We make crop-spraying equipment and sell it through dealers to farms and spraying contractors. Customers want a battery-powered four-rotor spraying drone that a crew of two can carry to the field in a pickup.

1. Carry 50 L (50 kg) of spray liquid, with a take-off mass of 89 kg at most.
2. Hover for 0.12 h (about 7 minutes) with a full tank. At full throttle, lift at least 1.7 times the loaded weight.
3. Run on the pack that our dealers stock: 18 cells, 66.6 V, 25 Ah, 10.5 kg, 116 x 236 x 312 mm with a lid 248 mm wide, contacts facing down beside its body. One gloved person changes it without tools, and can't touch a live contact.
4. Spray at least 14 L/min. Either side can be shut off, and the pilot can set drop size from 100 to 400 microns.
5. Take off from a pad 3.3 m square. Pack by hand, rotors left on, into 1,200 x 1,200 x 900 mm. It must refuse to start unless fully set up.
6. The tank fills from a 50 mm nozzle and comes out without tools for washing.
7. Survive a landing at twice the loaded weight, spread over its feet.
8. Withstand pesticide, liquid fertiliser and dust, and a daily hose-down.
9. Carry bought obstacle radars front and rear, a height radar, a pilot's camera and satellite positioning.
10. We expect to sell 400 a year. Build cost is to stay under US$8,000 with the pack, tooling spread over three years.

We have our own machining, sheet-metal, finishing and assembly shops. We also buy from foundries, forges, extruders, plastics and rubber moulders, composite makers, spring makers and electronics assemblers.

The designer's answer:

**What the brief comes to**

1. *Lift.* At 89 kg each rotor hovers at 218 N. I size for 230 N in hover and 440 N at full throttle. The arm's worst moment is then 440 N x 0.733 m = 322 N m.

2. *Rotor size.* Ideal hover power varies inversely with diameter. At 1,219 mm I budget 11.7 kW, so 0.12 h takes 1.40 of the pack's 1.67 kWh. Rotors of 1,016 mm would need 1.2 times the power and give 6 minutes. Motor centres of 1,341 x 1,711 mm leave 122 mm between neighbouring discs, and the tips span 2,930 mm on the 3.3 m pad.

**A frame with a hole for the tank**

3. *Open rectangle.* A tank slung under a closed body would have to come out downward, and would need over 450 mm of height below the body. Four 6061 box beams, 55 x 30 x 2, instead form a 606 x 420 mm frame, and tank and pack drop in from above. At full thrust a cross beam bends with 440 x (0.8555 - 0.195) = 291 N m. That is about 75 MPa at its screw holes, against a yield near 240.

4. *Balance.* The liquid sits about 59 mm ahead of the middle and the pack 213 mm behind it. The moments, 2,950 and 2,240 kg mm, largely cancel when full and leave the balance about 7 mm forward. Empty, the pack pulls it aft, and the rear motors work harder.

**Arms that pass each other**

5. *Leaning hinges.* Arms folded straight down would need 733 mm, but the hinges stand 461 mm up. Folded level, front and rear arms would collide, because the hinges on a side are only 564 mm apart. Detachable arms would put power and hose joints in the operator's hands. So each hinge leans 18 degrees: front arms fold aft and down, rear arms forward and up. Packed size is about 950 x 1,090 x 810 mm.

6. *Hinge pin.* The tilting moment is 322 x cos 18° = 307 N m. Over cheeks 55 mm apart it loads each with 5.6 kN. The pin bends over 11 mm: 5,600 x 11 / 170 mm³ = 360 MPa at 12 mm diameter. An 8 mm pin would see 1,220 MPa. The latch's pull and the push of the arm's heel on its stop add to this, so the total is to be tested. I use hardened 420 stainless.

7. *Latch.* On a rear arm, lift folds with 440 x 0.733 x sin 18° = 100 N m, and rotor torque adds about 22. A plain bolt would need a tool. An over-centre lever pulls a sprung stud at 4.3 kN, 36 mm from the pin, which gives 155 N m. A nylon hook holds the lever shut. A proximity switch under its foot blocks arming.

8. *Tube.* Stock 50 x 46 carbon tube serves. At the collar's screw holes the tube alone would see 440 x 667 / 2,560 mm³ = 115 MPa, and the bonded root and collar share that load.

**Rotors and power**

9. *Direct drive.* A gearbox would add mass and wear. Frameless 60 rpm/V motors run on two 6002 bearings. In hover each draws 2,925 W; at 90% efficiency and 2,170 rpm that is 11.6 N m. The controller's 80 A allow 80 x 9.55 / 60 = 12.7 N m. Full thrust asks about 22 N m of the motor's 31 peak.

10. *Blades.* They swing on 14 mm bushes, so they fold along the arm without tools. Solid nylon 15 mm thick would shrink into voids, so each blade is moulded round a nylon spar. An estimated pull of 5.5 kN puts 5,500 / (21.8 x 15) = 17 MPa in the eye. The stress peaks at the bore's edge, so fatigue of wet, warm nylon there needs a spin test.

11. *Current.* The pack drops onto pins that stand on the craft; its own sleeves are sunk 5 mm, out of a finger's reach. With the pack out, charged capacitors could keep those pins near 75.6 V, so each controller has a 1 kΩ bleed resistor against its finned case, which takes 5.7 W. I allow 0.5 mF in each controller and 1 mF elsewhere; the four resistors bring that to 30 V in 250 Ω x 3 mF x ln(75.6 / 30) = 0.7 s. Copper links of 16 x 3 mm and two 18 x 6 mm busbars take 175 A in hover. Fused branches feed atomizers, pumps and electronics.

**Liquid**

12. *Tank.* At 400 a year a rotationally moulded HDPE shell avoids a blow mould's cost, and it resists the chemicals. It has 8 mm to each side beam and rests on four load cells. The strainer's 86 mm mouth takes the nozzle.

13. *Drops.* Pressure nozzles tie drop size to flow. Spinning discs under the motors set it by speed. Two pumps of 8 L/min each feed one side, through dry-break couplings that let the tank lift out.

14. *Hoses and leads.* They run inside each tube and round a roller on the hinge pin. A loose helix in the tube gives the slack for folding.

**Keeping the hose-down out**

15. The hub and power boards sit in two ASA housings at the ends, with a foam seal round the rim, slit seals and grommets for the cables, and drain valves in the floor. Radars, camera and antennas mount there too. The height radar hangs on the front crossbar. Potting everything would keep water out better, but would stop repair.

**Landing**

16. Two bent skids of 25 x 2 mm tube are tied by crossbars. At twice the weight a leg carries about 470 N. The skid foot lies 154 mm aside of the leg's top, so the leg sees under 120 MPa at its rivet-nut holes.

**Making 400 a year**

- Corner nodes and leg mounts: investment cast A356, then drilled; the nodes' forks are also milled. A leaning fork with two spigots would waste most of a billet. One node per side serves front and rear, so two dies replace four.
- Motor mounts and controller bands: cut from extruded profile, so their sections start out constant along the tube.
- Hubs, levers and collars: milled 7075. Pins and studs: turned and hardened.
- Brackets, motor plates and busbars: laser cut.
- Clips, guides, tees, blades, housings and pump bodies: injection moulded, with draft and, except in the solid blades, cored thick sections.
- Threaded necks: moulded HDPE, hot-plate welded to the tank.
- Bought: pack and socket, motor sets, controllers, atomizer and pump motors, carbon tubes, valves, sensors, bearings and screws.

**Assembly and service**

1. Bond and screw nodes into the beams on a flat jig.
2. Fit clips, guides, load cells and landing gear.
3. Fit trays, hub board, busbars and socket.
4. Build each arm, pin it in its fork and set the latch.
5. Connect leads in the open trays, screw the power board on over them, then close the covers.
6. Weld the tank's fittings, add valve and pumps, test for leaks and lower it in.
7. Drop in the pack, check each motor's direction, then fit the rotors.

For washing, drain the tank, part two couplings, pull the pump and level plugs and lift the tank out. The front motors' power leads unplug in the nose.

**Check against the brief**

1. Payload of 50 L: about 51 L to the brim by estimate; to be tested. Mass: **missed**. Frame 5.1, gear 1.7, housings 3.2, arms 12.4, rotors 5.0, tank 4.9 and pack 10.5 make 42.8 kg. With about 2 kg of cables, take-off mass is near 95 kg. So 6 kg must come out. Full thrust can drop from 440 N toward 1.7 x 89 x 9.81 / 4 = 371 N, at the price of spare lift, but in proportion that takes only 3.5 of the 22.5 kg off frame, arms and rotors; lighter housings, gear and tank must give the rest, and whether they can is still to be worked out.
2. Hover: likely missed, to be tested. At 95 kg the power budget assumes a rotor efficiency of 80%, which is high. At 70% the motors need 13 N m, above the controllers' continuous 12.7, and hover falls to about 6.3 minutes on the same 84% of the pack. With those 6 kg out, 70% means 12.3 N m and 12.1 kW, or 1.45 of the 1.67 kWh in 0.12 h. Both are close: the controllers' heat and the charge that the pack gives at 182 A must be measured. Lift: 1,760 / 932 N = 1.9 by calculation; to be tested, with the pack's 550 A burst and the hinge pins.
3. Pack change: met for tools, as latch and handle work by hand. The guides leave 0.8 mm across the 236 mm pack, so the fit must be tried with stock packs, and the latch with gloves. By calculation the exposed pins fall to 30 V within 0.7 s of parting from the pack. To be tested: that time, and how soon a hand can reach the pins.
4. Flow: 16 L/min by design, but the line takes an estimated 0.78 of the pumps' 0.8 bar; to be tested. Side shut-off: met, one pump per side; a full tank's 0.03 bar can't open the 0.1 bar anti-drip valves. Drop size: to be tested.
5. Pad: met, 2,930 of 3,300 mm. Packing: met, about 950 x 1,090 x 810 mm in 1,200 x 1,200 x 900. The blades have no holder on the craft, so loose foam ones must come with it for the road; they aren't in the model yet. Start lock: to be tested for the arms, **missed** for the blades. Nothing senses a blade left folded, so a check that blocks arming must be added; how it is to sense the blades is still to be worked out.
6. Filling and removal: met, with an 86 mm mouth for the 50 mm nozzle and joints that part by hand, though a full tank weighs about 55 kg. Drain it at the filter cap before lifting. Hold of the tank: **missed**. Only its weight keeps it on its load cells, so it can fall out if the craft tips over. Toolless keepers on the side beams must hold it, with play so that the cells still weigh it, and an open keeper must block arming. Where they grip the shell, clear of its caps and of the folded arms, and how their switches' leads reach the hub board are still to be worked out.
7. Landing: legs hold by calculation, at under 120 MPa against a yield near 240; their cast mounts and the moulded tee clamps are to be tested.
8. Hose-down, dust and chemicals: to be tested, above all on the motors, whose windings are open to the air. The housings resist spray, not immersion.
9. Sensors: met, with places for two obstacle radars, a height radar, a camera and two satellite antennas. How well the obstacle radars see through the covers is to be tested.
10. Cost: not costed. Parts, labour and tooling spread over 1,200 craft must be priced against US$8,000 before release. Rotational moulding, stock tube, parts shared between front and rear, and bought drives serve it.

The model that follows still lacks the weight saving, the tank's keepers, the blades' start check and their foam holders. All four hold up its release.

design.py (build123d, millimetres) builds the pieces and their assembly, and ends with product, the parts list, where each made piece names the folder of its shop programs. Its other words: bodies: what moves as one, the first standing still; joins: how the copies of a body hold; joints: a tree, each at 0 in the pose drawn; stops: copies that meet at the end of a range; loops: pins that close a linkage; followers: pushed along until they touch; cables: drawn only; order: each copy with the way it comes from, and how far; show: about six seconds of the product at work; limbs: a latch, tab or flap that bends as part of its piece; yearly: how many are made in a year; spec: the ratings, loads, sizes and flows of such a product; drives: what moves each axis; tools: tool points with their payload; balances: it walks, flies, swims or balances. Part 1 of 5:

FILE: design.py
"""Agricultural spray quadcopter, 50 L. The nose points to -x, the left side is -y."""
import functools
import math
from collections import namedtuple

from build123d import *

# A row of like holes: their mouths, the way the drill goes, and drill, ream, seat (flat floor), sunk (countersunk), tap (through) or blind (tapped).
Holes = namedtuple("Holes", "points way d depth kind", defaults=["drill"])
UP, DOWN, BOTH = (0, 0, 1), (0, 0, -1), (1, -1)
PITCH = {3: 0.5, 4: 0.7, 5: 0.8, 6: 1.0, 8: 1.25}
CLEAR = {3: 3.4, 4: 4.5, 5: 5.5, 6: 6.6}
RIVET_NUT_D, SINK_D = 6, 7.4  # the seat of an M4 rivet nut with a small head
CORNER_R, ROOT_R = 1.4, 0.7  # a moulding's inside corners, between walls and at the roots of ribs


def sin(angle):
    return math.sin(math.radians(angle))


def cos(angle):
    return math.cos(math.radians(angle))


def tan(angle):
    return math.tan(math.radians(angle))


def spot(place, *point):
    """Where a point of a placed frame lies."""
    return (place * Pos(*point)).position


def way(place, *direction):
    """Where a direction of a placed frame points."""
    return spot(place, *direction) - place.position


def grid(xs, ys, z):
    return [(x, y, z) for x in xs for y in ys]


def either(size):
    return (size, -size)


def circle(radius, count, z, start=0):
    return [(radius * cos(start + k * 360 / count), radius * sin(start + k * 360 / count), z) for k in range(count)]


# ---- Axes
MOTOR_X, MOTOR_Y = 1341 / 2, 1711 / 2
HINGE_X, HINGE_Y, BEAM_Z = 282, 234, 461
ARM_LENGTH = math.hypot(MOTOR_X - HINGE_X, MOTOR_Y - HINGE_Y)
ARM_ANGLE = math.degrees(math.atan2(MOTOR_Y - HINGE_Y, MOTOR_X - HINGE_X))
HINGE_LEAN = 18  # front arms fold aft and down, rear arms forward and up
FOLD = 107
CORNERS = ["front left", "rear left", "rear right", "front right"]
SIGNS = [(-1, -1), (1, -1), (1, 1), (-1, 1)]
ARMS = [Pos(i * HINGE_X, j * HINGE_Y, BEAM_Z) * Rot(0, 0, j * (90 - i * (90 - ARM_ANGLE))) for i, j in SIGNS]
ROLLS = [-HINGE_LEAN, 180 - HINGE_LEAN, HINGE_LEAN, 180 + HINGE_LEAN]
HINGES = [arm * Rot(roll, 0, 0) for arm, roll in zip(ARMS, ROLLS)]  # x along the arm, y the side it folds to, z the pin
TIPS = [arm * Pos(ARM_LENGTH, 0, 0) for arm in ARMS]
ROTOR_ANGLES = [-44, 38.5, -37.5, 38.5]
SPINS = [-1, 1, -1, 1]  # neighbours turn against each other, so two rotors have the other hand
OVER = Pos(0, 0, BEAM_Z) * Rot(0, 180, 0) * Pos(0, 0, -BEAM_Z)  # a rear corner is the front one turned over

# ---- Frame
BEAM_W, BEAM_H, BEAM_WALL = 30, 55, 2
BEAM_TOP, BEAM_UNDER = BEAM_Z + BEAM_H / 2, BEAM_Z - BEAM_H / 2
SIDE_Y, SIDE_END, CROSS_X, CROSS_END = 195, 253, 288, 172
SIDE_OUT, SIDE_IN, CROSS_OUT, CROSS_IN = SIDE_Y + BEAM_W / 2, SIDE_Y - BEAM_W / 2, CROSS_X + BEAM_W / 2, CROSS_X - BEAM_W / 2
JOINT_XS, JOINT_Z = (211.5, 228, 244.5), 12.5
JOINT_YS = (96, 156)
SPARE_X = 25
CLIP_X, CLIP_HOLE_X, CLIP_HOLE_Z = 145.5, 15.5, 20.5
CELL_XS, CELL_PITCH, CELL_H, CELL_FOOT, CELL_PAD, CELL_SEAT = (-136, 79), 52, 7, 3, (40, 22), 2.5  # two load cells a side
GUIDE_XS = (176, JOINT_XS[1])
SOCKET_HOLE_Y = 46
BRACKET_Y, BRACKET_T, BRACKET_FOOT, METER_Z, METER_HOLES = 30, 3, 274, 312, (38, 24)
SIDE_BEAM_HOLES = [
    Holes([(i * x, -BEAM_W / 2, z) for i in BOTH for x in JOINT_XS for z in either(JOINT_Z)], (0, 1, 0), CLEAR[4], BEAM_WALL),
    Holes([(i * CLIP_X + x, -BEAM_W / 2, z) for i in BOTH for x in either(CLIP_HOLE_X) for z in either(CLIP_HOLE_Z)], (0, 1, 0), RIVET_NUT_D, BEAM_WALL, "sunk"),
    Holes([(x, -BEAM_W / 2, 0) for x in either(SPARE_X)], (0, 1, 0), CLEAR[5], BEAM_WALL),
    Holes([(GUIDE_XS[0], BEAM_W / 2, z) for z in either(JOINT_Z)], (0, -1, 0), RIVET_NUT_D, BEAM_WALL, "sunk"),
    Holes([(GUIDE_XS[1], BEAM_W / 2, z) for z in either(JOINT_Z)], (0, -1, 0), CLEAR[4], BEAM_WALL),
    *[Holes([(x + dx, 0, k * BEAM_H / 2) for x in CELL_XS for dx in either(CELL_PITCH / 2)], (0, 0, -k), RIVET_NUT_D, BEAM_WALL, "sunk") for k in BOTH]]
CROSS_BEAM_HOLES = [
    *[Holes([(0, j * y, k * BEAM_H / 2) for j in BOTH for y in JOINT_YS], (0, 0, -k), CLEAR[6], BEAM_WALL) for k in BOTH],
    Holes(grid([0], either(SOCKET_HOLE_Y), BEAM_H / 2), DOWN, RIVET_NUT_D, BEAM_WALL, "sunk"),
    Holes([(BEAM_W / 2, y, 0) for y in either(BRACKET_Y)], (-1, 0, 0), RIVET_NUT_D, BEAM_WALL, "sunk")]
BRACKET_HOLES = [Holes(grid(either(BRACKET_Y), [BEAM_Z], BRACKET_T), DOWN, CLEAR[4], BRACKET_T)]
BRACKET_TAPS = [Holes(grid(either(METER_HOLES[0]), [METER_Z + z for z in either(METER_HOLES[1])], BRACKET_T), DOWN, 3, BRACKET_T, "tap")]

# ---- Fold hinge and over-centre latch, in the hinge's frame
PIN_D, GAP, CHEEK, CHEEK_W, CHEEK_END, THRUST_T = 12, 44, 11, 42, 44, 1
FORK_H = GAP / 2 + CHEEK
HEEL, ROOT_W, ROOT_SLOT, ROOT_D, ROOT_SHOULDER, ROOT_END = 20, 40, 24, 58, 52, 130
ROOT_H = GAP / 2 - THRUST_T - 0.1  # leaves room for the washers' glue
FORK_STOCK, FORK_POCKET, FORK_R = 0.5, 53, 8.5  # cheeks and open stop are cast with stock and milled from the pin's bore
ROOT_BORES = ((24, 30), (38, 76))  # diameter, from
SPIGOT_W, SPIGOT_H, SIDE_SPIGOT, CROSS_SPIGOT, SPIGOT_WALL = 25.5, 50.5, 50, 85, 5.5  # epoxy fills the gap to the beam as extruded
# At full thrust, lift and rotor torque fold a rear arm with 122 N m. The stud pulls with 4.3 kN, 36 mm from the pin, so 155 N m keep the heel on its stop.
ANCHOR, PIVOT, CRANK, CRANK_ANGLE, LATCH_THROW = (32, -38), (66, -41), 45, -2, 157.2
KNUCKLE = (PIVOT[0] + CRANK * cos(CRANK_ANGLE), PIVOT[1] + CRANK * sin(CRANK_ANGLE))
STUD_SPAN = math.dist(ANCHOR, KNUCKLE)
STUD_ANGLE = math.degrees(math.atan2(KNUCKLE[1] - ANCHOR[1], KNUCKLE[0] - ANCHOR[0]))
CROSS_PIN_D, CROSS_PIN_FLATS, STUD_AF, STUD_D, STUD_THREAD = 14, 10, 10, 8, 18
KNUCKLE_SLOTS = (14.6, STUD_AF + 0.1)  # the springs lie in one, and the other keys the stud's hexagon
CONE_WASHER, STUD_SPRINGS, STUD_SPRING_H, STUD_GAP = (6.4, 14, 1.5), 4, 1.8, 0.5  # DIN 6796 for M6; four in series give 5.4 kN/mm: 1.6 kN with the lever open, and the gap at the knuckle shows the rest
PIVOT_D, PIVOT_HEAD, PIVOT_PLAY, PIVOT_TIP, E_CLIP = 8, (12, 2), 0.3, 1.8, (6, 12, 0.7)  # a groove for DIN 6799 size 6
LUG_SLOT, LUG_H, LUG_R, LEVER_SLOT, LEVER_H, SLOT_R = 6.2, 11.4, 12, 8, 13, 6.5
EAR_IN, EAR_H, EAR_R, EAR_FLOOR, EAR_BLEND = 13.2, 20.2, 9, 31, 8.5
LEVER_LENGTH, LEVER_FOOT, COLLAR_L, COLLAR_FLAT = 118, 16, 46, 28
GRIP_GAP, GRIP_T = 17, 6  # two fingers go under the lever's arch
CATCH_L, CATCH_PAD, CATCH_PAD_W, HOOK_ROOT, HOOK_T, HOOK_GAP, HOOK_BITE, HOOK_EAR, HOOK_THROW = 14, 28, 18, 25.5, 2.3, 0.3, 1.3, 12, 5.5  # the lever's safety catch, just outboard of the clip's seat
CATCH_X, CATCH_D = PIVOT[0] + LEVER_LENGTH - CATCH_L / 2, 52.4
SENSOR_D, SENSOR_L, SENSOR_GAP = 4, 15, 0.4  # it looks at the lever's foot
ROLLER = (PIN_D + 0.3, 32, ROOT_SLOT - 0.4)  # bore, across, long: the leads bend round it as the arm folds
HOSE_WAY_X, HOSE_WAY_D = 262, 12
FORK = Rot(-HINGE_LEAN, 0, 0)
TO_NODE = ARMS[0].inverse()
FORK_BORES = [Holes([spot(FORK, 0, 0, FORK_H)], way(FORK, *DOWN), PIN_D, 2 * FORK_H, "ream"), Holes([spot(FORK, *ANCHOR, LUG_H)], way(FORK, *DOWN), CROSS_PIN_D, 2 * LUG_H, "ream")]
NODE_HOLES = [
    Holes([spot(TO_NODE, -HOSE_WAY_X, -CROSS_END, BEAM_Z)], way(TO_NODE, 0, -1, 0), HOSE_WAY_D, 52),
    Holes([spot(TO_NODE, -x, -SIDE_Y - SPIGOT_W / 2, BEAM_Z + z) for x in JOINT_XS for z in either(JOINT_Z)], way(TO_NODE, 0, 1, 0), 4, SPIGOT_WALL, "tap"),
    Holes([spot(TO_NODE, -GUIDE_XS[1], -SIDE_Y + SPIGOT_W / 2, BEAM_Z + z) for z in either(JOINT_Z)], way(TO_NODE, 0, -1, 0), 4, SPIGOT_WALL, "tap"),
    *[Holes([spot(TO_NODE, -CROSS_X, -y, BEAM_Z + k * SPIGOT_H / 2) for y in JOINT_YS], (0, 0, -k), 6, 16, "blind") for k in BOTH]]
ROOT_HOLES = [Holes([(0, 0, ROOT_H)], DOWN, PIN_D, 2 * ROOT_H, "ream")]

# ---- Arm
TUBE_D, TUBE_WALL, TUBE_PAST = 50, 2, 40
TUBE_BORE, SEAT_D, RING_D = TUBE_D - 2 * TUBE_WALL, TUBE_D + 0.1, 58  # seats for stock 50 x 46 carbon tube
ROOT_SPIGOT = TUBE_BORE - 0.1
ROOT_TAPS = [Holes([(PIVOT[0], 0, k * ROOT_SPIGOT / 2)], (0, 0, -k), 5, 12.5, "tap") for k in BOTH]
COLLAR_HOLES = [Holes([(*PIVOT, EAR_H)], DOWN, PIVOT_D - 0.03, 2 * EAR_H, "ream"), *[Holes([(PIVOT[0], 0, k * COLLAR_FLAT)], (0, 0, -k), CLEAR[5], 4) for k in BOTH]]
LEVER_HOLES = [Holes([(*PIVOT, LEVER_H)], DOWN, PIVOT_D + 0.03, 2 * LEVER_H, "ream"), Holes([(*KNUCKLE, LEVER_H)], DOWN, CROSS_PIN_D, 2 * LEVER_H, "ream")]
FOLDED = way(HINGES[0], cos(FOLD), sin(FOLD), 0)
CLIP_SEAT = HINGES[0].position + FOLDED * ((HINGE_X - CLIP_X) / FOLDED.X)
CLIP_SLANT = math.degrees(math.atan2(FOLDED.Z, FOLDED.X))
CLIP_W, CLIP_BASE, CLIP_FOOT, CLIP_WALL, CLIP_JAW, CLIP_BEAD, CLIP_LIP = 20, (40, 54), 4, 2.8, 4.3, 6.4, 35
CLIP_DEPTH, CLIP_DROP = -CLIP_SEAT.Y - SIDE_OUT, BEAM_Z - CLIP_SEAT.Z
CLIP_PIN_D, CLIP_PIN_L, CLIP_PIN_KNOB, CLIP_PIN_Z = 5, 75, (10, 8), CLIP_DEPTH + TUBE_D / 2 + 3.8  # shuts the jaws behind the folded arm

# ---- Motor set, about the rotor axis at the tube's centre
MOUNT_IN, MOUNT_TOP, MOUNT_WING, WING_T, PAD_W, PAD_Z, PAD_L, EAR_W, EAR_ROOT, SLIT = 44, 29, 38, 5, 36, -38, 52, 16, -27.5, 2
MOTOR_HOLES, BOOT_HOLES, PINCH_XS, PINCH_Z = (24, 33.5), (21, 12), (TUBE_PAST - 6, -MOUNT_IN + 7), -32.5
HOSE_HOLE, LEAD_HOLE = 18, 18  # for rubber cable bushes
KEY_X, KEY_D, KEY_L, PILOT_D, PILOT_H = -30, 4, 6, 38, 2  # a dowel levels the mount on the tube, and a pilot centres the motor
PLATE_T = 3
DECK = MOUNT_TOP + PLATE_T
ESC_NEAR, ESC_FAR, ESC_W, ESC_H, ESC_WALL, ESC_ROOM = -62, -192, 48, 22.5, 2.5, 14
ESC_FINS, ESC_FIN_L, ESC_FIN_H, ESC_GROOVE = 9, 62, 6, 3
ESC_SCREWS = ((ESC_NEAR - 5.5, ESC_FAR + 5.5), either(ESC_W / 2 - 5))
BAND_X, BAND_L, BAND_D, BAND_PAD, BAND_HOLE_Y = -118, 34, 56, 22, 17
BAND_LUG, BAND_PINCH_Z, BAND_PINCH_PITCH, BAND_STOCK = -33.5, -30, 18, 0.5  # the band is bored to the tube's seat, slit and clamped
MOUNT_HOLES = [Holes(grid(either(MOTOR_HOLES[0]), either(MOTOR_HOLES[1]), MOUNT_TOP), DOWN, CLEAR[4], WING_T), Holes([(KEY_X, 0, MOUNT_TOP)], DOWN, KEY_D, 5)]
PAD_HOLES = [Holes([(0, 0, PAD_Z)], UP, HOSE_HOLE, 16), Holes(grid(either(BOOT_HOLES[0]), either(BOOT_HOLES[1]), PAD_Z), UP, 3, 8, "blind")]
PINCH_HOLES = [Holes([(x, -EAR_W / 2, PINCH_Z) for x in PINCH_XS], (0, 1, 0), CLEAR[4], (EAR_W - SLIT) / 2),
               Holes([(x, EAR_W / 2, PINCH_Z) for x in PINCH_XS], (0, -1, 0), 4, (EAR_W - SLIT) / 2, "tap")]
BAND_HOLES = [Holes([(BAND_X, 0, MOUNT_TOP)], DOWN, LEAD_HOLE, 7), Holes(grid([BAND_X], either(BAND_HOLE_Y), MOUNT_TOP), DOWN, 3, 6, "blind")]
BAND_PINCH_HOLES = [Holes([(BAND_X + x, j * EAR_W / 2, BAND_PINCH_Z) for x in either(BAND_PINCH_PITCH / 2)], (0, -j, 0), d, (EAR_W - SLIT) / 2, kind) for j, d, kind in ((-1, CLEAR[3], "drill"), (1, 3, "tap"))]
PLATE_HOLES = [Holes(MOUNT_HOLES[0].points, UP, CLEAR[4], PLATE_T), Holes(BAND_HOLES[1].points, UP, CLEAR[3], PLATE_T),
               Holes([(BAND_X, 0, MOUNT_TOP)], UP, LEAD_HOLE, PLATE_T), Holes([(0, 0, MOUNT_TOP)], UP, PILOT_D + 0.2, PLATE_T)]
PLATE_TAPS = [Holes(grid(*ESC_SCREWS, DECK), DOWN, 3, PLATE_T, "tap")]
ESC_HOLES = [Holes(grid(*ESC_SCREWS, DECK), UP, CLEAR[3], ESC_H)]

# ---- Motor and rotor
MOTOR_D, CAN_Z, CAN_H, CAN_WALL, MAGNETS, AIR_GAP = 115, 12.5, 26, 2, 42, 0.5
STATOR_D, STATOR_H, STATOR_TEETH, COIL_END, POST_D = 104, 22, 36, 3.5, 40
BASE_D, BASE_T, POST_TOP, STATOR_SEAT = 96, 7, 35.5, 13
SHAFT_D, BEARING_D, BEARING_W, LOWER_BEARING = 15, 32, 9, 4  # 6002-2RS, clearance C3
PRELOAD_WASHER = (26.5, 31.5, 0.7)  # bore, across, fitted height: the lower bearing takes the thrust; the upper one slides in on this and is bonded where it settles
UPPER_BEARING = POST_TOP - BEARING_W
BELL_RIM, BELL_EDGE, BELL_TOP, BELL_FLAT, BELL_ROOF, BELL_BOSS, BELL_LIP = CAN_Z + CAN_H, 45.5, 49, 72, 43, 52, 5
BELL_SLOTS, BELL_SLOT_D, BELL_SLOT_H, BELL_SLOT_R, BELL_WALL, SHAFT_HEAD = 20, 15, 3.5, MOTOR_D / 2 + 1.8, 4.5, (20, 2)
BLADE_PIVOT, HUB_W, HUB_T, POST_IN, POST_OUT, HUB_HOLES = 40, 36, 10, 11, 20, (15.5, 11)
BLADE_ROOT, FRICTION_T, WAVE_GAP, HUB_PLATE_T, BUSH_D, EYE_D, EYE_FLAT, ROTOR_D = 15, 0.5, 0.6, 4, 14, 36, 17.4, 1219
HUB_RIB_W, HUB_RIB_H = 2.5, 3
HUB_H = HUB_T + BLADE_ROOT + 2 * FRICTION_T + WAVE_GAP
BLADE_Z = BELL_TOP + HUB_T + FRICTION_T + BLADE_ROOT / 2
BASE_HOLES = [Holes(grid(either(MOTOR_HOLES[0]), either(MOTOR_HOLES[1]), 0), UP, 4, BASE_T, "tap")]
BELL_HOLES = [Holes(grid(either(HUB_HOLES[0]), either(HUB_HOLES[1]), POST_TOP + 1.5), UP, 4, BELL_TOP - POST_TOP - 1.5, "tap")]
HUB_DRILLS = [Holes(grid(either(HUB_HOLES[0]), either(HUB_HOLES[1]), HUB_H), DOWN, CLEAR[4], HUB_H), Holes(grid(either(BLADE_PIVOT), [0], HUB_T), DOWN, 8, HUB_T, "tap")]
HUB_PLATE_HOLES = [Holes(grid(either(HUB_HOLES[0]), either(HUB_HOLES[1]), HUB_PLATE_T), DOWN, CLEAR[4], HUB_PLATE_T),
                   Holes(grid(either(BLADE_PIVOT), [0], HUB_PLATE_T), DOWN, 8.1, HUB_PLATE_T)]
BLADE_NECK, BLADE_SHANK, BLADE_NOSE, BLADE_TAIL, BLADE_CAMBER = 22, 90, 1.4, 0.9, 0.035
BLADE_STATIONS, BLADE_SWELL = (0, 0.03, 0.1, 0.22, 0.36, 0.55, 0.78, 0.92, 1), (0, 0.44, 0.81, 1, 0.94, 0.65, 0.29, 0.1, 0)  # parts of the chord and of the thickness
# From the pivot: radius, leading edge ahead and above, chord, pitch angle, thickness. A rotor lifts 230 N at 2170 rpm and 440 N at 2977.
# There a blade pulls 5.5 kN and twists by 0.2 degrees; it is free of flutter to 4500 rpm. The neck rises, so that the pull offsets the bending from lift.
BLADE_ROWS = [(BLADE_NECK, 17, 0, 34, 0, 14), (38, 17.5, 1.3, 37, 4, 12.7), (55, 19, 3, 43, 8, 11.5), (BLADE_SHANK, 26, 8, 66, 14, 9.2), (120, 31, 11, 86, 16, 8.4), (150, 33, 12, 91, 16, 8),
              (180, 33, 11, 83, 15.5, 7.8), (210, 32, 9.5, 77, 14.9, 7.6), (240, 31, 8.2, 73, 14.3, 7.4), (300, 28.5, 5.5, 66, 13.1, 6.9), (360, 26, 3, 60, 12, 6.3),
              (420, 23.5, 0.7, 54, 11.1, 5.6), (480, 21, -1.3, 48, 10.3, 4.7), (515, 19.3, -2.4, 44, 9.9, 4.1), (540, 17.5, -3.2, 40, 9.6, 3.7), (558, 12, -4.3, 31, 9.4, 2.9),
              (ROTOR_D / 2 - BLADE_PIVOT, 2, -5.8, 15, 9.3, 2)]
# The spar, row by row: from and to in parts of the chord, and thickness. Its pips centre it in the blade's mould and key the two shots; they end flush
SPAR_ROWS = [(0.12, 0.88, 4.4), (0.11, 0.84, 4), (0.09, 0.78, 3.4), (0.06, 0.62, 2.6), *[(0.06, 0.6, 2.4)] * 4, (0.06, 0.58, 2.3), (0.07, 0.54, 2.2), (0.08, 0.49, 2), (0.1, 0.42, 2), (0.14, 0.34, 1.6)]
SPAR_EYE, SPAR_PIPS, PIP_D = 30, (0.16, 0.36), 3

# ---- Atomizer, downward from the mount's pad
BOOT_TOP, BOOT_T, BOOT_H, BOOT_D, BOOT_RIB, BOOT_FOOT = (51, 35), 4, 33, 29, 37, 36
BOOT_BORE, SLEEVE_D, SLEEVE_L, SLEEVE_RIM = 18, 4.5, 3.4, (7, 0.8)  # a sleeve limits each screw's squeeze
STALK_D, STALK_WALL, STALK_TOP, STALK_END = 20, 2, -14, -116  # the boot bends above it
CONE_TOP, CONE_END, CAN_D, SEAL_D, SEAL_SHEET, SEAL_T, NECK_THREAD = -106, -128, 38, 42, 5, 4.2, (30, 1.5, 8)
SPRAY_TOP, SPRAY_END = CONE_END - SEAL_T, -166
HEAD_D, HEAD_TOP_D, HEAD_H, HEAD_WALL, HEAD_SCREW_R, HEAD_HORN = 86, 76, 17, 2.5, 13, 35
SKIRT_BORE, SKIRT_WALL, CONE_BORE, SPINDLE_BORE, JET_D = 15, 2, 24, 5, 3
DISC_D, DISC_Z, DISC_T, DISC_RIBS, DISC_PINS, SPINDLE_D, SPINDLE_FLAT = 72, -189, 2.5, 15, 45, 6, 2.5
DISC_TEETH, DISC_TOOTH_D, DISC_OVER = 12, 14, 78

# ---- Landing gear
SKID_D, SKID_WALL, SKID_Y, SKID_X, SKID_R = 25, 2, 250, 367, 52
ARCH_FOOT, ARCH_TOP, ARCH_H, LEG_Y, LEG_SEAT = 207, 135, 96, 118, 8
SKID_Z, LEG_TOP = SKID_D / 2, Vector(-CROSS_X, -LEG_Y, BEAM_UNDER)
LEG_FOOT = Vector(-SKID_X, -SKID_Y, SKID_Z)
LEG_WAY = (LEG_TOP - LEG_FOOT).normalized()
SOCKET_D, SOCKET_L, FLANGE_T, LEG_SCREWS = 32, 52, 5, (26, 42)
CROSSBAR_Z, TEE_D, TEE_L, TEE_BRANCH, TEE_STOP, TEE_SCREW, TEE_FLAT, TEE_GAP = 150, 31, 52, 52, 20, 38, 16.5, 0.3
TEE_AT = LEG_FOOT + LEG_WAY * ((CROSSBAR_Z - SKID_Z) / LEG_WAY.Z)
TEE_ANGLE = math.degrees(math.acos(LEG_WAY.Y))
CROSSBAR_END, RADAR_PITCH = -TEE_AT.Y - TEE_STOP, 44
LEG = Plane(LEG_TOP, x_dir=Vector(0, 1, 0).cross(LEG_WAY), z_dir=LEG_WAY).location  # z up the leg, x toward the other leg
TEE_FACING = way(LEG, 1, 0, 0)
SEAT_PLANE = Plane(LEG.inverse() * Pos(LEG_TOP))  # the underside of the beam
LEG_MOUNT_HOLES = [Holes([spot(LEG.inverse(), -CROSS_X, -y, BEAM_UNDER) for y in JOINT_YS], way(LEG.inverse(), *DOWN), CLEAR[6], FLANGE_T),
                   Holes([(TEE_FLAT, 0, -z) for z in LEG_SCREWS], (-1, 0, 0), CLEAR[4], 5)]

TANK_FRONT, TANK_REAR, TANK_W, SHOULDER_W, TANK_WALL, TANK_R = -263, 145, 172, 216, 4, 7
SHOULDER_Z, TANK_TOP, TANK_FLOOR = BEAM_TOP + CELL_H, 618, 178
ROOF_BREAK, ROOF_SLOPE, FLOOR_BREAK, FLOOR_SLOPE, LEDGE_R = 6, 7, -49, 10.5, 3
PANELS, PANEL_Z, PANEL_DEPTH, PANEL_BEVEL = ((-201, -100), (-22, 79)), (255, 470), 8, 10  # they run on behind the beams; full, a flank bulges by 3 of the 8 mm that it has there
GRIP_X, GRIP_Z, GRIP_DEPTH = (-109, 53), 533, 14
BAY_X, BAY_Y, BAY_Z, BAY_SLOPE = (-126, 52), -134, 238, 55  # the roof's ends; the rear wall slopes, so that the filter is drawn out under it
SUMP_Z, SUMP_W = 164, 35  # the outlet's sill lies in the sump, under the floor
FOOT_X, FOOT_Y, FOOT_D, SOLE_Z = -152, 113, 30, 158  # set down, the tank stands on two welded feet and on the soles of the pumps' brackets
NOSE_BEVEL, FLANK_BEVEL = [(TANK_FRONT, 0, 230), (-170, 0, TANK_FLOOR), (-170, 50, TANK_FLOOR)], [(TANK_FRONT, 120, 0), (-206, 176, 0), (-206, 176, 500)]
REAR_BEVEL = [(FLOOR_BREAK, 0, TANK_FLOOR), (FLOOR_BREAK, 50, TANK_FLOOR), (FLOOR_BREAK + 50, 0, TANK_FLOOR + 50 * tan(FLOOR_SLOPE))]
RIB_DEPTH, RIB_MOUTH, RIB_FLOOR = 12, 36, 14
RIBS = [(TANK_FRONT, 1, -110, (295, 375, 455)), (TANK_REAR, -1, -120, (285, 365, 445, 525))]  # grooves that stiffen the end walls: wall, way in, left end, heights
SCOOP_X, SCOOP_Y, SCOOP_DEPTH = 108, -90, 16  # a hand hold in the top's rear edge; it runs out on the right
CAP_X, CAP_Y, CAP_Z, CAP_LEAN, CAP_D, CAP_H, CAP_WALL, CAP_FLUTES = -61, -122, 652, 13, 135, 22, 3, 18
CAP_PANEL, CAP_PANEL_DEPTH = (16, 57, -15, 15, 4), 0.6
FILL_THREAD, VENT_THREAD, UNION_THREAD = (128, 3, 19), (63, 2, 19), (30, 1.5, 11)  # diameter, pitch, length; cut after moulding
THREAD_DRAFT, THREAD_LEAD = 0.55, 0.8
NECK_WALL, NECK_BREAK, VENT_D, VENT_Z, BREATHER_D = 4, 0.2, 70, 659, 8
GASKET_SHEET, GASKET_T, FOAM_SHEET, FOAM_T = 2, 1.7, 5, 3.3  # as cut and as squeezed: the unions' rubber, the caps' closed-cell EPDM foam
FILLER = Pos(CAP_X, CAP_Y, CAP_Z) * Rot(CAP_LEAN, 0, 0)
VENT = Pos(CAP_X, 0, VENT_Z)
ROOF = Plane((ROOF_BREAK, 0, TANK_TOP), x_dir=(cos(ROOF_SLOPE), 0, sin(ROOF_SLOPE)), z_dir=(-sin(ROOF_SLOPE), 0, cos(ROOF_SLOPE)))
FILL_HOLE, VENT_HOLE = 106, 25
FILL_AT = Axis(FILLER.position, way(FILLER, *DOWN)).intersect(ROOF)
VENT_AT = Axis(VENT.position, DOWN).intersect(ROOF)

# ---- Pumps, each 8 L/min at 0.8 bar
# The line takes 0.78 bar: main and its coupling 0.17, tank valve, filter and meter 0.09, longer branch 0.27, anti-drip valve 0.13, the atomizer's shaft and jets 0.12.
PUMP_Z, UNION_BORE, SPOUT_FLANGE, SPOUT_L, CROSS_ARM, NUT_D, NUT_L = 191, 22, 38, 20, 34, 38, 22
VALVE_L, VALVE_D, VALVE_BORE, VALVE_NUT, BALL_D, STEM_D, STEM_BOSS, VALVE_HANDLE, VALVE_PEG = 32, 36, 19, 11.5, 30, 8, (20, 19.5), (40, 7), 3
VALVE_X = BAY_X[0] + SPOUT_L + GASKET_T + VALVE_L / 2
PUMP_X = VALVE_X + VALVE_L / 2 + GASKET_T + CROSS_ARM
VOLUTE_IN, VOLUTE_D, VOLUTE_L, VOLUTE_WALL, VOLUTE_EAR_R, NIPPLE_D, NIPPLE_L, NIPPLE_OFF = 17.6, 50, 13.4, 3, 29.5, 12, 42, 15
VOLUTE_EAR_AT, VOLUTE_EAR_T, HOSE_SEAT_D, HOSE_SEAT_L, NIPPLE_BORE, O_RING, O_RING_GROOVE = 120, 4.5, 9.8, 14, 7, (45, 2), (2.7, 1.5)
IMPELLER_D, IMPELLER_H, IMPELLER_HUB, IMPELLER_BORE, VANES, PUMP_SHAFT, PUMP_MOTOR = 40, 9, 7, 5, 6, 5, (44, 56)
PUMP_AIMS = (0, 25)  # how steeply each outlet points down
PUMPS = [Pos(PUMP_X, j * (CROSS_ARM + GASKET_T), PUMP_Z) * Plane((0, 0, 0), x_dir=(-cos(aim), 0, -sin(aim)), z_dir=(0, j, 0)).location for j, aim in zip((-1, 1), PUMP_AIMS)]
CRADLE_Y, CRADLE_T, CRADLE_HOLE, CRADLE_FLANGE, CRADLE_SOLE, CRADLE_TOP_XS, CRADLE_SOLE_XS = 76.5, 2, 48, 24, 18, (-116, 18), (-88, -12)  # a bracket carries each motor in a rubber bush
HANGER_D, HANGER_L, HANGER_XS, HANGER_Y, HANGER_BORE = 20, 12, (-106, 8), 91, 3.2  # bosses that are welded under the bay's roof, so that no screw goes through the wall
CRADLE_TOP = BAY_Z - HANGER_L
LEVEL_AT, LEVEL_D = (-100, 42, BAY_Z), 16  # it warns with 4 L left, before the outlet draws air
MAIN_COUPLING, COUPLING_AT = ((20, 24), (16, 18)), (-212, 36, 186)  # a dry-break coupling in each main, under the tank's nose
DRIP_VALVE, DRIP_VALVE_AT = (9.4, 30, 8), (0, -3.2, -96)  # each atomizer has its own in the stalk, so that 2 mL lie beyond it
TANK = Rot(0, -FLOOR_SLOPE, 0)  # square to the sloping floor, on which the shell lies to be trimmed
FILL_CUT = Holes([spot(TANK.inverse(), *FILL_AT) + Vector(0, 0, 4)], DOWN, FILL_HOLE, TANK_WALL + 8, "seat")
TANK_HOLES = [Holes([spot(TANK.inverse(), *at)], way(TANK.inverse(), *along), d, TANK_WALL + 1)
              for at, along, d in ((VENT_AT, -ROOF.z_dir, VENT_HOLE), ((BAY_X[0], 0, PUMP_Z), (-1, 0, 0), UNION_BORE), (LEVEL_AT, UP, LEVEL_D))]

# ---- Battery
BATTERY_X, BATTERY_W, BATTERY_Z, LID_Z, BATTERY_TOP, LID_W = (155, 271), 236, 217, 505, 529, 248
GUIDE_X, GUIDE_FOOT, GUIDE_WALL, SOCKET_X, SOCKET_W = (162, 248), 436, 3, (276, 317), 118
GROOVE_X, GROOVE_DEPTH, KEY_H, GUIDE_PLAY = (189, 239), 3, 3, 0.4  # the guides' keys run in the battery's grooves
HANDLE_X, HANDLE_LEG_Y, HANDLE_LIFT = (216, 242), (99, 104), 35  # the handle pulls up for the hand
SOCKET_TOP = LID_Z - 0.5
POLE_PINS, DATA_PINS = grid([304], either(24), SOCKET_TOP), grid([284], (-6, -2, 2, 6), SOCKET_TOP)  # they stand on the craft; bleed resistors in the controllers bring them to 30 V within 0.7 s once the pack is out
POLE_D, POLE_L, DATA_D, DATA_L, CONTACT_PLAY, CONTACT_END = 8, 17, 2, 11, 0.05, 0.5  # the pack's sleeves begin 5 mm inside their holes, out of a finger's reach
TERMINAL_X, TERMINAL_YS, TERMINAL_Z, STRAP_W, STRAP_T, STRAP_RUN = 316, (6, 14), 475, 16, 3, 8  # two tapped posts hang from the socket, and a copper link is bolted to each
ROCKER_AT, ROCKER_W, ROCKER_X, ROCKER_FLOOR, ROCKER_THROW, LEDGE = (301, 497), 20, (304, 310), 490.5, 16, (303.5, 514)  # the battery's latch
SOCKET_FLANGE, SOCKET_FLANGE_Z = (325.5, 66.3), 493  # it stands in the rim seal, and the tail cover presses a gasket on it

# ---- Housings, drawn for the tail end of the frame
# A foam seal runs right round each tray inside its cover, each cable is sealed, and both floors drain through valves.
# The boards are varnished, busbars and links are insulated but for their contact faces: proof against spray and hose, but not potted for immersion
SHELL, SHELL_DRAFT, RIM_Z, TRAY_LIP, TRAY_Z, DECK_GAP = 2.5, 2.5, 450, 4, 415, 0.4
TRAY_FLOOR, TRAY_BACK = TRAY_Z + SHELL, CROSS_OUT + 0.3
RIM_FOAM, RIM_GAP, DECK_LIP, DECK_LIP_T, CHEEK_X = 2, 1.35, 496, 2, 308.7  # the seal as cut and as squeezed; it lies on the lip, up a cheek at each end of the back wall and round the deck's upstand
DRAIN_AT, MODULE_Z, MODULE_RIB = (343, 102), TRAY_FLOOR + 4, 1.5  # the modules stand on ribs, clear of the floor
Housing = namedtuple("Housing", "plan top edge pillars pillar_z")
NOSE = Housing([(416, 100, 20), (346, 170, 22), (244, 170, 5), (244, 146, 5), (273, 116, 8)], 546, 9, ((368, 117), (262, 153)), 512)
TAIL = Housing([(392, 170, 42), (250, 170, 5), (250, 127, 5), (274, 127, 5), (274, 62, 6), (319, 62, 6)], 521, 7, ((366, 136), (266, 148)), 498)
TROUGH_W, TROUGH_DEPTH, FLANK_X, FLANK_Z, FLANK_DEPTH = 92, 6, (335, 372), 499, 6  # the tail cover's top is sunk behind the battery, and its flanks above the hinges
HUMP_TOP, HUMP_W, HUMP_FOOT, DOME_AT, DOME_D, DOME_TOP = 561, 48, 104, (296, 141), 52, 552
SEAL_X, SEAL_W, SEAL_H, DECK_SLEEVE, DECK_WASHER = 323, 26, 25, (6.4, 8, SHELL), (6.4, 12, 1.6)
LEAD_D, PHASE_D, FEED_D, LINK_D, CORD_D, SENSOR_CORD_D, SIGNAL_D, COAX_D, MAIN_D, BRANCH_D = 6.5, 4.5, 6, 7, 4, 3.5, 2.5, 2, 12, 8
# Each cable's own hole in a seal or grommet: its place from the middle, and its diameter
SEAL_WAYS = {"plus": (4.5, -4.5, LEAD_D), "minus": (-4.5, -4.5, LEAD_D), "feed": (-5, 4.5, FEED_D), "throttle": (2, 4.5, CORD_D), "sensor": (7.3, 4.5, SIGNAL_D)}
LEAD_WAY, FEED_WAY, LINK_WAY, PUMP_WAY, SENSOR_WAYS = 3.7, 9.6, 10, (2.6, -9.6), {"meter": -6, "level": 0, "height": 6}
LINK_WAYS = [*[(i * LEAD_WAY, j * LEAD_WAY, LEAD_D) for i, j in SIGNS], *[(x, 0, FEED_D) for x in either(FEED_WAY)], (0, LINK_WAY, LINK_D)]
CELL_WAYS = ((9.7, 6.2), (6.8, 9.3))  # the front and the rear load cell's, on the right
GROMMET_WAYS = {"Sensor grommet": [*[(x, 0, SENSOR_CORD_D) for x in SENSOR_WAYS.values()], *[(x, -y, SIGNAL_D) for x, y in CELL_WAYS]],
                "Nose grommet": [*LINK_WAYS, *[(x, y, SIGNAL_D) for x, y in CELL_WAYS]],
                "Tail grommet": [*LINK_WAYS, *[(x, PUMP_WAY[1], CORD_D) for x in either(PUMP_WAY[0])]]}
HUB_BOARD, HUB_BOARD_AT, HUB_BOARD_HOLES, BOARD_T = (58, 210), (339, 0, 442), ((-24, 24), (-100, 0, 100)), 2.4
POWER_BOARD, POWER_BOARD_AT, POWER_BOARD_HOLES = (40, 210), (346, 0, 470), ((-15, 15), (-100, 100))
BAR_XS, BAR, BAR_Z, BAR_SCREW_Y, PLUG_YS, LUG_Y = (329, 353), (18, 172, 6), TRAY_FLOOR + 10, 80, (-58, -30, 30, 58), 0
RADAR, RADAR_X, RADAR_FOOT_Y, ANTENNA_AT, CAMERA_X, CAMERA_Y = (16, 70, 66), {"nose": 394, "tail": 375}, 42, (386, 108), 376, 16
GROMMET_AT, GROMMET_D, BOSS_H = (332, 130), 32, 10  # for a 32 mm grommet
MODULES = {"Flight controller": (-50, (50, 70, 16)), "Radio receiver": (26, (44, 30, 12)), "RTK module": (69, (50, 44, 14))}
SUPPLY_PITCH = 14
# Sockets on the boards, from each board's middle
HUB_SOCKETS = {"left arm": (-12, 88), "right arm": (-12, -88), "left latch": (8, 88), "right latch": (8, -88), "link": (12, -72), "left cell 1": (-18, 74), "left cell 2": (-18, 62),
               "right cell 1": (-18, -74), "right cell 2": (-18, -62), "Flight controller": (19, -50), "Camera": (19, -14), "radar": (19, 12), "Radio receiver": (19, 26), "RTK module": (19, 69),
               "meter": (0, 74), "level": (0, 62), "height": (0, 50)}
POWER_SOCKETS = {"left arm": (-8, -89), "right arm": (-8, 89), "left latch": (9, -89), "right latch": (9, 89), "radar": (0, 99), "link": (-6, 13), "battery": (13, 13), "supply": (0, 0),
                 "rear left": (-13, -76), "rear right": (-13, 76), "front left": (-13, 63.5), "front right": (-13, 51), "left pump": (-13, 38.5), "right pump": (-13, 26)}
BAR_TOP, BAR_MID = BAR_Z + BAR[2], sum(BAR_XS) / 2
BAR_HOLES = [Holes(grid([0], either(BAR_SCREW_Y), BAR[2]), DOWN, CLEAR[4], BAR[2])]
BAR_TAPS = [Holes(grid([0], PLUG_YS, BAR[2]), DOWN, 5, BAR[2], "tap"), Holes([(0, LUG_Y, BAR[2])], DOWN, 6, BAR[2], "tap")]

ADD, CUT, COMMON = Mode.ADD, Mode.SUBTRACT, Mode.INTERSECT
ON_BASE = (Align.CENTER, Align.CENTER, Align.MIN)


# ---- Features
def outline(points, plane=Plane.XY, inset=0):
    """A polygon as a sketch; a third number rounds that corner."""
    with BuildSketch() as flat:
        with BuildLine():
            Polyline(*[p[:2] for p in points], close=True)
        make_face()
        for x, y, radius in [p for p in points if len(p) > 2]:
            fillet(flat.vertices().sort_by_distance((x, y, 0))[0], radius)
        if inset:
            offset(amount=-inset)
    return plane.location * flat.face()


def oblong(x0, x1, y0, y1, radius=0):
    return [(x, y, radius) if radius else (x, y) for x, y in ((x0, y0), (x1, y0), (x1, y1), (x0, y1))]


def both_sides(half):
    """A plan that is symmetric about x, from its +y half."""
    return [*half, *[(p[0], -p[1], *p[2:]) for p in reversed(half)]]


def prism(points, start, end, plane=Plane.XY, taper=0, mode=ADD, inset=0):
    """A polygon extruded along the plane's normal; it narrows toward the end by the taper."""
    face, along = outline(points, plane.offset(start), inset), plane.z_dir * math.copysign(1, end - start)
    extrude(face if face.normal_at().dot(along) > 0 else -face, abs(end - start), taper=taper, mode=mode)


def block(x0, x1, y0, y1, z0, z1, mode=ADD):
    with Locations(((x0 + x1) / 2, (y0 + y1) / 2, (z0 + z1) / 2)):
        Box(abs(x1 - x0), abs(y1 - y0), abs(z1 - z0), mode=mode)


def turned(points, place=Pos(), mode=ADD):
    """A profile of (radius, z) revolved about the z of a place."""
    revolve(outline(points, Plane(place * Plane.XZ.location)), Axis(place.position, way(place, *UP)), mode=mode)


def pocket(points, mouth, floor, taper, radius=CORNER_R):
    """Cuts a drafted pocket along z, whose floor meets its walls in a radius."""
    with BuildPart() as room:
        prism(points, mouth, floor, taper=taper)
        fillet(level_edges(room, floor), radius)
    add(room.part, mode=CUT)


def level_edges(part, z):
    return [edge for edge in part.edges() if all(abs((edge @ t).Z - z) < 0.001 for t in (0, 0.5, 1))]


def creases(part, angle):
    """The edges at which the surface turns by more than an angle."""
    normals = [(edge, [face.normal_at(edge @ 0.5) for face in part.faces() if edge in face.edges()]) for edge in part.edges()]
    return [edge for edge, sides in normals if sides[0].get_angle(sides[-1]) > angle]


def rod(points, along, d, length, mode=ADD, draft=0):
    """Round pins that stand on the points; they narrow by the draft."""
    with Locations(*[Plane(p, z_dir=along) for p in points]):
        if draft:
            Cone(d / 2, d / 2 - length * tan(draft), length, align=ON_BASE, mode=mode)
        else:
            Cylinder(d / 2, length, align=ON_BASE, mode=mode)


def pierce(*rows):
    for row in rows:
        rod(row.points, row.way, row.d, row.depth, CUT)
        if row.kind == "sunk":
            rod(row.points, row.way, SINK_D, (SINK_D - row.d) / 2 + 0.1, CUT, 45)
        if row.kind == "blind":
            rod(row.points, row.way, row.d - PITCH[row.d], row.depth + 3.5 * PITCH[row.d], CUT)


def bevel(a, b, c, inside, inset=0):
    """Cuts off what lies beyond the plane through three points, seen from a point inside."""
    a, normal = Vector(a), (Vector(b) - Vector(a)).cross(Vector(c) - Vector(a)).normalized()
    normal *= math.copysign(1, normal.dot(a - Vector(inside)))
    split(bisect_by=Plane(a - normal * inset, z_dir=normal), keep=Keep.BOTTOM)


def bevels(a, b, c, inside, inset=0):
    """The same bevel on the left and the right."""
    for j in BOTH:
        bevel(*[(x, j * y, z) for x, y, z in (a, b, c)], inside, inset)


def washer(bore, d, thickness):
    with BuildPart() as part:
        Cylinder(d / 2, thickness, align=ON_BASE)
        Hole(bore / 2)
    return part.part


def mirrored(piece):
    with BuildPart() as part:
        add(piece)
        mirror(about=Plane.XZ, mode=Mode.REPLACE)
    return part.part


ALONG_X = Rot(0, 90, 0)
SIDE = Plane.XZ  # a side view; its normal is -y


# ---- Frame
def make_side_beam():
    with BuildPart() as part:
        with BuildSketch(Plane.YZ):
            RectangleRounded(BEAM_W, BEAM_H, BEAM_WALL)
            Rectangle(BEAM_W - 2 * BEAM_WALL, BEAM_H - 2 * BEAM_WALL, mode=CUT)
        extrude(amount=SIDE_END, both=True)
        pierce(*SIDE_BEAM_HOLES)
    return part.part


def make_cross_beam():
    with BuildPart() as part:
        with BuildSketch(Plane.XZ):
            RectangleRounded(BEAM_W, BEAM_H, BEAM_WALL)
            Rectangle(BEAM_W - 2 * BEAM_WALL, BEAM_H - 2 * BEAM_WALL, mode=CUT)
        extrude(amount=CROSS_END, both=True)
        pierce(*CROSS_BEAM_HOLES)
    return part.part


NODE_PLAN = Plane(TO_NODE * Pos(0, 0, BEAM_Z))  # the frame's plan, seen from the node
NODE_GATE = -122  # a flat on the cross spigot's corner takes the gate
CAST_GAP, CAST_HEEL = GAP - 2 * FORK_STOCK, HEEL - FORK_STOCK
FORK_THROAT = [(-CAST_HEEL, -90), (90, -90), (90, 90), (-HEEL - 96 * tan(FOLD - 90), 90), (-CAST_HEEL, -6 - FORK_STOCK / tan(FOLD - 90))]
FORK_WINDOW = oblong(*either(FORK_POCKET / 2), *either(GAP / 2), FORK_R)


def cheek_plan(k, inset=0):
    middle = k * (GAP + CHEEK) / 2 * sin(HINGE_LEAN)
    return oblong(-HEEL - 16 + inset, CHEEK_END - inset, middle - CHEEK_W / 2 + inset, middle + CHEEK_W / 2 - inset, 14 - inset)

@functools.cache
def node_casting():
    """The front left corner; x runs out along the arm."""
    with BuildPart() as part:
        prism([(-SIDE_END, -SIDE_IN), (-CROSS_IN, -CROSS_END), (-CROSS_OUT, -CROSS_END), (-CROSS_OUT - 9, -CROSS_END - 24), (-SIDE_END, -HINGE_Y - 10)],
              -BEAM_H / 2, BEAM_H / 2, NODE_PLAN)
        block(-CAST_HEEL, 60, -90, 90, -50, 50, CUT)
        prism(FORK_THROAT, 0, -FORK_H, Plane(FORK), mode=CUT)
        for k in BOTH:
            with BuildPart() as cheek:
                prism(cheek_plan(k), -60, 60)
                prism(oblong(-90, 90, -90, 90), k * CAST_GAP / 2, k * FORK_H, Plane(FORK), mode=COMMON)
                prism(oblong(-SIDE_END, 0, -400, 0), -60, 60, NODE_PLAN, mode=CUT)
            with BuildPart(mode=CUT):  # lightening pocket
                prism([(12, *cheek_plan(k, 6)[0][1:2], 3), *cheek_plan(k, 6)[1:3], (12, *cheek_plan(k, 6)[3][1:2], 3)], -60, 60)
                prism(oblong(-90, 90, -90, 90), k * (FORK_H - 3), k * 60, Plane(FORK), mode=COMMON)
        prism(FORK_THROAT, -CAST_GAP / 2, CAST_GAP / 2, Plane(FORK), mode=CUT)
        for k in BOTH:  # the lugs that anchor the latch
            prism([(-HEEL - 2, ANCHOR[1] - LUG_R), (ANCHOR[0] + LUG_R, ANCHOR[1] - LUG_R, LUG_R - 0.5), (ANCHOR[0] + LUG_R, ANCHOR[1] + LUG_R, LUG_R - 0.5),
                   (-HEEL - 2, ANCHOR[1] + LUG_R)], k * LUG_SLOT, k * LUG_H, Plane(FORK))
        for x, y, dx, dy in ((-SIDE_END + SIDE_SPIGOT / 2, -SIDE_Y, SIDE_SPIGOT, SPIGOT_W), (-CROSS_X, -CROSS_END + CROSS_SPIGOT / 2, SPIGOT_W, CROSS_SPIGOT)):
            with BuildPart():
                with Locations(NODE_PLAN.location * Pos(x, y)):
                    spigot = Box(dx, dy, SPIGOT_H)
                foot = spigot.faces().sort_by(Axis((0, 0, 0), way(TO_NODE, dx > dy, dy > dx, 0)))[0]
                chamfer(spigot.edges() - foot.edges(), 1)
        for k in BOTH:
            prism(oblong(-SIDE_END + 3, -SIDE_END + SIDE_SPIGOT - 3, -SIDE_Y - SPIGOT_W / 2 + SPIGOT_WALL, -SIDE_Y + SPIGOT_W / 2 - SPIGOT_WALL, 2), k * 2, k * 30, NODE_PLAN, mode=CUT)
            prism(oblong(-CROSS_X - 9, -CROSS_X + 9, -JOINT_YS[1] + 8, -JOINT_YS[0] - 8, 4), k * 2, k * 30, NODE_PLAN, mode=CUT)
        split(bisect_by=Plane.YZ.offset(NODE_GATE))
    return part.part


@functools.cache
def make_left_node():
    with BuildPart() as part:
        add(node_casting())
        prism(FORK_WINDOW, -HEEL, CHEEK_END + 1, Plane(FORK * Plane.YZ.location), mode=CUT)
        pierce(*FORK_BORES, *NODE_HOLES)
    return part.part


def make_right_node():
    return mirrored(make_left_node())


JAWS = Plane((0, -CLIP_DROP, 0), x_dir=(-sin(CLIP_SLANT), cos(CLIP_SLANT), 0), z_dir=(cos(CLIP_SLANT), sin(CLIP_SLANT), 0))
CLIP_BACK, CLIP_GAP = CLIP_DEPTH - TUBE_D / 2 - 3.6, TUBE_D / 2 + 0.3
CLIP_TIP, CLIP_REACH, CLIP_LOW = CLIP_DEPTH + CLIP_LIP, CLIP_GAP + CLIP_JAW, -CLIP_GAP - CLIP_WALL
CLIP_BEAD_Z, CLIP_FLARE, CLIP_BUTTRESS = CLIP_DEPTH + 19, 8.5, 31.5  # the tube comes in from below, at a slant
CLIP_CORES = [(-CLIP_GAP, -1.2, CLIP_BACK - 3.5), (1.2, CLIP_GAP + 2.5, CLIP_BACK - 3.5)]  # from, to, depth
CLIP_RIB, CLIP_CELLS = 1.8, ((CLIP_REACH + 0.8, CLIP_REACH + 15), (CLIP_REACH + 17, CLIP_REACH + CLIP_BUTTRESS - 2.5))  # the buttress has a cell with crossed ribs and one with a single rib
CLIP_CUTS = [[(CLIP_GAP, CLIP_BACK, 2), (CLIP_GAP, CLIP_BEAD_Z - 7.5), (CLIP_GAP - CLIP_BEAD, CLIP_BEAD_Z), (CLIP_GAP, CLIP_TIP + 1), (-CLIP_GAP - CLIP_FLARE, CLIP_TIP + 1),
              (-CLIP_GAP, CLIP_DEPTH - 4), (-CLIP_GAP, CLIP_BACK, 2)],
             [(CLIP_REACH + 3, CLIP_BEAD_Z - 9.5), (CLIP_REACH + 3, CLIP_TIP + 1), (CLIP_REACH - 0.2, CLIP_TIP + 1), (CLIP_REACH - CLIP_BEAD - 0.2, CLIP_BEAD_Z)],
             [(CLIP_LOW, -1), (CLIP_LOW, CLIP_DEPTH - 4), (CLIP_LOW - CLIP_FLARE, CLIP_TIP + 1), (-45, CLIP_TIP + 1), (-45, -1)]]


def clip_band(low, high, inset=0):
    """A strip of the clip's width between two lines that slant as the folded arm does."""
    half = CLIP_W / 2 - inset
    return [(x, -CLIP_DROP + x * tan(CLIP_SLANT) + t / cos(CLIP_SLANT)) for x, t in ((-half, low), (half, low), (half, high), (-half, high))]


def clip_pin_place():
    """The pin passes the middle of both jaws, and its knob bears on the flared one; z runs back along the pin."""
    slope = CLIP_FLARE / (CLIP_LIP + 5) / cos(CLIP_SLANT)
    face = CLIP_LOW / cos(CLIP_SLANT) - CLIP_DROP - slope * (CLIP_PIN_Z - CLIP_DEPTH + 4)
    return Pos(0, face - CLIP_PIN_KNOB[0] / 2 * math.hypot(slope, tan(CLIP_SLANT)), CLIP_PIN_Z) * Rot(90, 0, 0)


CLIP_PIN_HOLES = [Holes([spot(clip_pin_place(), 0, 0, -z)], (0, j, 0), CLIP_PIN_D, CLIP_PIN_L / 3) for z, j in ((0, 1), (CLIP_PIN_L, -1))]  # one from each side


def clip_pockets():
    crossed, split_up = (clip_band(low, high, 3.2) for low, high in CLIP_CELLS)
    with BuildSketch(Plane.XY.offset(CLIP_BACK - 8)) as pockets:
        add([outline(crossed), outline(split_up)])
        for a, b in ((crossed[0], crossed[2]), (crossed[1], crossed[3])):
            with Locations((Vector(a) + Vector(b)) / 2):
                Rectangle(math.dist(a, b) + 2, CLIP_RIB, rotation=math.degrees(math.atan2(b[1] - a[1], b[0] - a[0])), mode=CUT)
        with Locations(outline(split_up).center()):
            Rectangle(CLIP_RIB, CLIP_CELLS[1][1] - CLIP_CELLS[1][0] + 2, mode=CUT)
        fillet(pockets.vertices(), ROOT_R + 0.25)
    return pockets.sketch


@functools.cache
def clip_moulding():
    """Stands on the side beam's face, z outward. The jaw with the bead springs and holds the tube with 40 N; the pin holds it on the road."""
    with BuildPart() as part:
        prism(clip_band(CLIP_LOW - CLIP_FLARE - 2, CLIP_REACH + 0.5), 0, CLIP_TIP, taper=0.6)
        for cut in CLIP_CUTS:
            prism(cut, -30, 30, JAWS, mode=CUT)
        chamfer(creases(part, 100), 0.6)
        with BuildPart() as buttress:
            prism(clip_band(CLIP_GAP, CLIP_REACH + CLIP_BUTTRESS, 0.8), CLIP_FOOT - 1, CLIP_BACK - 8, taper=1)
            chamfer(creases(buttress, 100), 0.6)
            prism(oblong(-CLIP_BASE[0] / 2, CLIP_BASE[0] / 2, -CLIP_BASE[1] / 2, CLIP_BASE[1] / 2, 4), 0, CLIP_FOOT, taper=1.5)
            fillet([edge for edge in level_edges(buttress, CLIP_FOOT) if abs(edge.center().X) < CLIP_W / 2 and abs(edge.center().Y) < CLIP_BASE[1] / 2 - 1], ROOT_R)
        for low, high, deep in CLIP_CORES:
            pocket([(*corner, CORNER_R) for corner in clip_band(low, high, 3)], 0, deep, 1, ROOT_R)
        with BuildPart(mode=CUT) as cells:
            extrude(clip_pockets(), CLIP_FOOT + 8 - CLIP_BACK, taper=0.6)
            fillet(level_edges(cells, CLIP_FOOT), ROOT_R)
        rod(grid(either(CLIP_HOLE_X), either(CLIP_HOLE_Z), 0), UP, CLEAR[4], CLIP_FOOT, CUT)
    return part.part


@functools.cache
def make_left_clip():
    with BuildPart() as part:
        add(clip_moulding())
        pierce(*CLIP_PIN_HOLES)
    return part.part


def make_right_clip():
    return mirrored(make_left_clip())


def make_right_guide():
    """Stands on the side beam's inner face, z toward the battery, y up. The battery's lid rests on its top."""
    depth, top, foot = SIDE_IN - BATTERY_W / 2 - GUIDE_PLAY, LID_Z - BEAM_Z, GUIDE_FOOT - BEAM_Z
    with BuildPart() as part:
        prism(oblong(*GUIDE_X, foot, top + (depth - 5) * tan(0.6), 5), 0, depth + KEY_H, taper=0.6)
        for x0, x1 in ((GUIDE_X[0] + 1, 203), (203, GUIDE_X[1] - 1)):
            pocket(oblong(x0 + 1, x1 - 1, foot + 2.2, top - 2, 4), depth + KEY_H, GUIDE_WALL, 0.6)
        for x, i in zip(GROOVE_X, BOTH):  # what stays between these two cuts is the key
            prism([(x + i * 0.1, depth), (x + i * 1.2, depth + KEY_H), (x - i * 40, depth + KEY_H), (x - i * 40, depth)], -60, 60, SIDE, mode=CUT)
        rod(grid(GUIDE_XS, either(JOINT_Z), 0), UP, CLEAR[4], GUIDE_WALL, CUT)
    return part.part


def make_left_guide():
    return mirrored(make_right_guide())


def make_meter_bracket():
    with BuildPart() as part:
        prism(oblong(-44, 44, BRACKET_FOOT, BEAM_Z + 16, 6), 0, BRACKET_T)
        prism(oblong(-26, 26, METER_Z + 42, BEAM_Z - 24, 10), 0, BRACKET_T, mode=CUT)
        pierce(*BRACKET_HOLES, *BRACKET_TAPS)
    return part.part


# ---- Landing gear
def skid_corners():
    """The corners of the left skid's centre line, from the front leg's top."""
    rise = (LEG_TOP - LEG_FOOT) * (ARCH_H / (LEG_TOP.Z - SKID_Z))
    half = [LEG_TOP - LEG_WAY * LEG_SEAT, LEG_FOOT, Vector(-ARCH_FOOT, -SKID_Y, SKID_Z), Vector(-ARCH_TOP, -SKID_Y + rise.Y, SKID_Z + ARCH_H)]
    return [*half, *[Vector(-p.X, p.Y, p.Z) for p in reversed(half)]]


def skid_holes():
    def row(i, seats, *size):
        return Holes([Vector(i * q.X, q.Y, q.Z) for q in (p + TEE_FACING * (SKID_D / 2) for p in seats)], (-i * TEE_FACING.X, -TEE_FACING.Y, -TEE_FACING.Z), *size)
    return [*[row(i, [LEG_TOP - LEG_WAY * z for z in LEG_SCREWS], RIVET_NUT_D, SKID_WALL + 0.5, "sunk") for i in BOTH], *[row(i, [TEE_AT], CLEAR[4], SKID_D) for i in BOTH]]


def make_skid():
    with BuildPart() as part:
        with BuildLine() as path:
            FilletPolyline(*skid_corners(), radius=SKID_R)
        with BuildSketch(Plane(skid_corners()[0], z_dir=-LEG_WAY)):
            Circle(SKID_D / 2)
            Circle(SKID_D / 2 - SKID_WALL, mode=CUT)
        sweep(path=path.wire())
        pierce(*skid_holes())
    return part.part


def crossbar_holes():
    return [Holes([TEE_FACING * (SKID_D / 2) + Vector(0, j * (CROSSBAR_END + TEE_STOP - TEE_SCREW), 0) for j in BOTH], -TEE_FACING, CLEAR[4], SKID_D),
            Holes([(0, y, SKID_D / 2) for y in either(RADAR_PITCH / 2)], DOWN, CLEAR[4], SKID_D)]


def make_crossbar():
    with BuildPart() as part:
        with BuildSketch(Plane.XZ):
            Circle(SKID_D / 2)
            Circle(SKID_D / 2 - SKID_WALL, mode=CUT)
        extrude(amount=CROSSBAR_END, both=True)
        pierce(*crossbar_holes())
    return part.part


TEE_WAY, TEE_SEATS = Vector(cos(TEE_ANGLE), sin(TEE_ANGLE), 0), (SKID_D + 0.04, SKID_D)


def tee_bores():
    """The seats of the leg and of the crossbar, each as start, way and length."""
    return [(Vector(-TEE_L / 2, 0, 0), Vector(1, 0, 0), TEE_L), (Vector(0, 0, 0), TEE_WAY, TEE_BRANCH)]


def make_tee_shell():
    """Half of a clamp; x along the leg, the branch takes the crossbar."""
    with BuildPart() as part:
        for (start, along, length), d in zip(tee_bores(), (TEE_D, TEE_D - 0.4)):
            rod([start], along, d, length)
        rod([(0, 0, 11), TEE_WAY * TEE_SCREW + Vector(0, 0, 11)], UP, 10.5, TEE_FLAT - 11, draft=5)
        for (start, along, length), d in zip(tee_bores(), TEE_SEATS):
            rod([start], along, d, length, CUT)
        split(bisect_by=Plane.XY.offset(TEE_GAP))
        for start, along, length in tee_bores():  # draft on the ends
            for end, out in ((start, -along), (start + along * length, along))[along.Y > 0:]:
                with Locations(Plane(end, z_dir=out + Vector(0, 0, tan(1)))):
                    Box(TEE_D + 1, TEE_D + 3, 3, align=ON_BASE, mode=CUT)
        rod([(0, 0, 0), TEE_WAY * TEE_SCREW], UP, CLEAR[4], TEE_FLAT, CUT)
    return part.part


def make_tee_cap():
    return mirrored(make_tee_shell())


LEG_FLANGE = oblong(-BEAM_W / 2, BEAM_W / 2, LEG_Y - JOINT_YS[1] - 8, LEG_Y - JOINT_YS[0] + 8, 8)
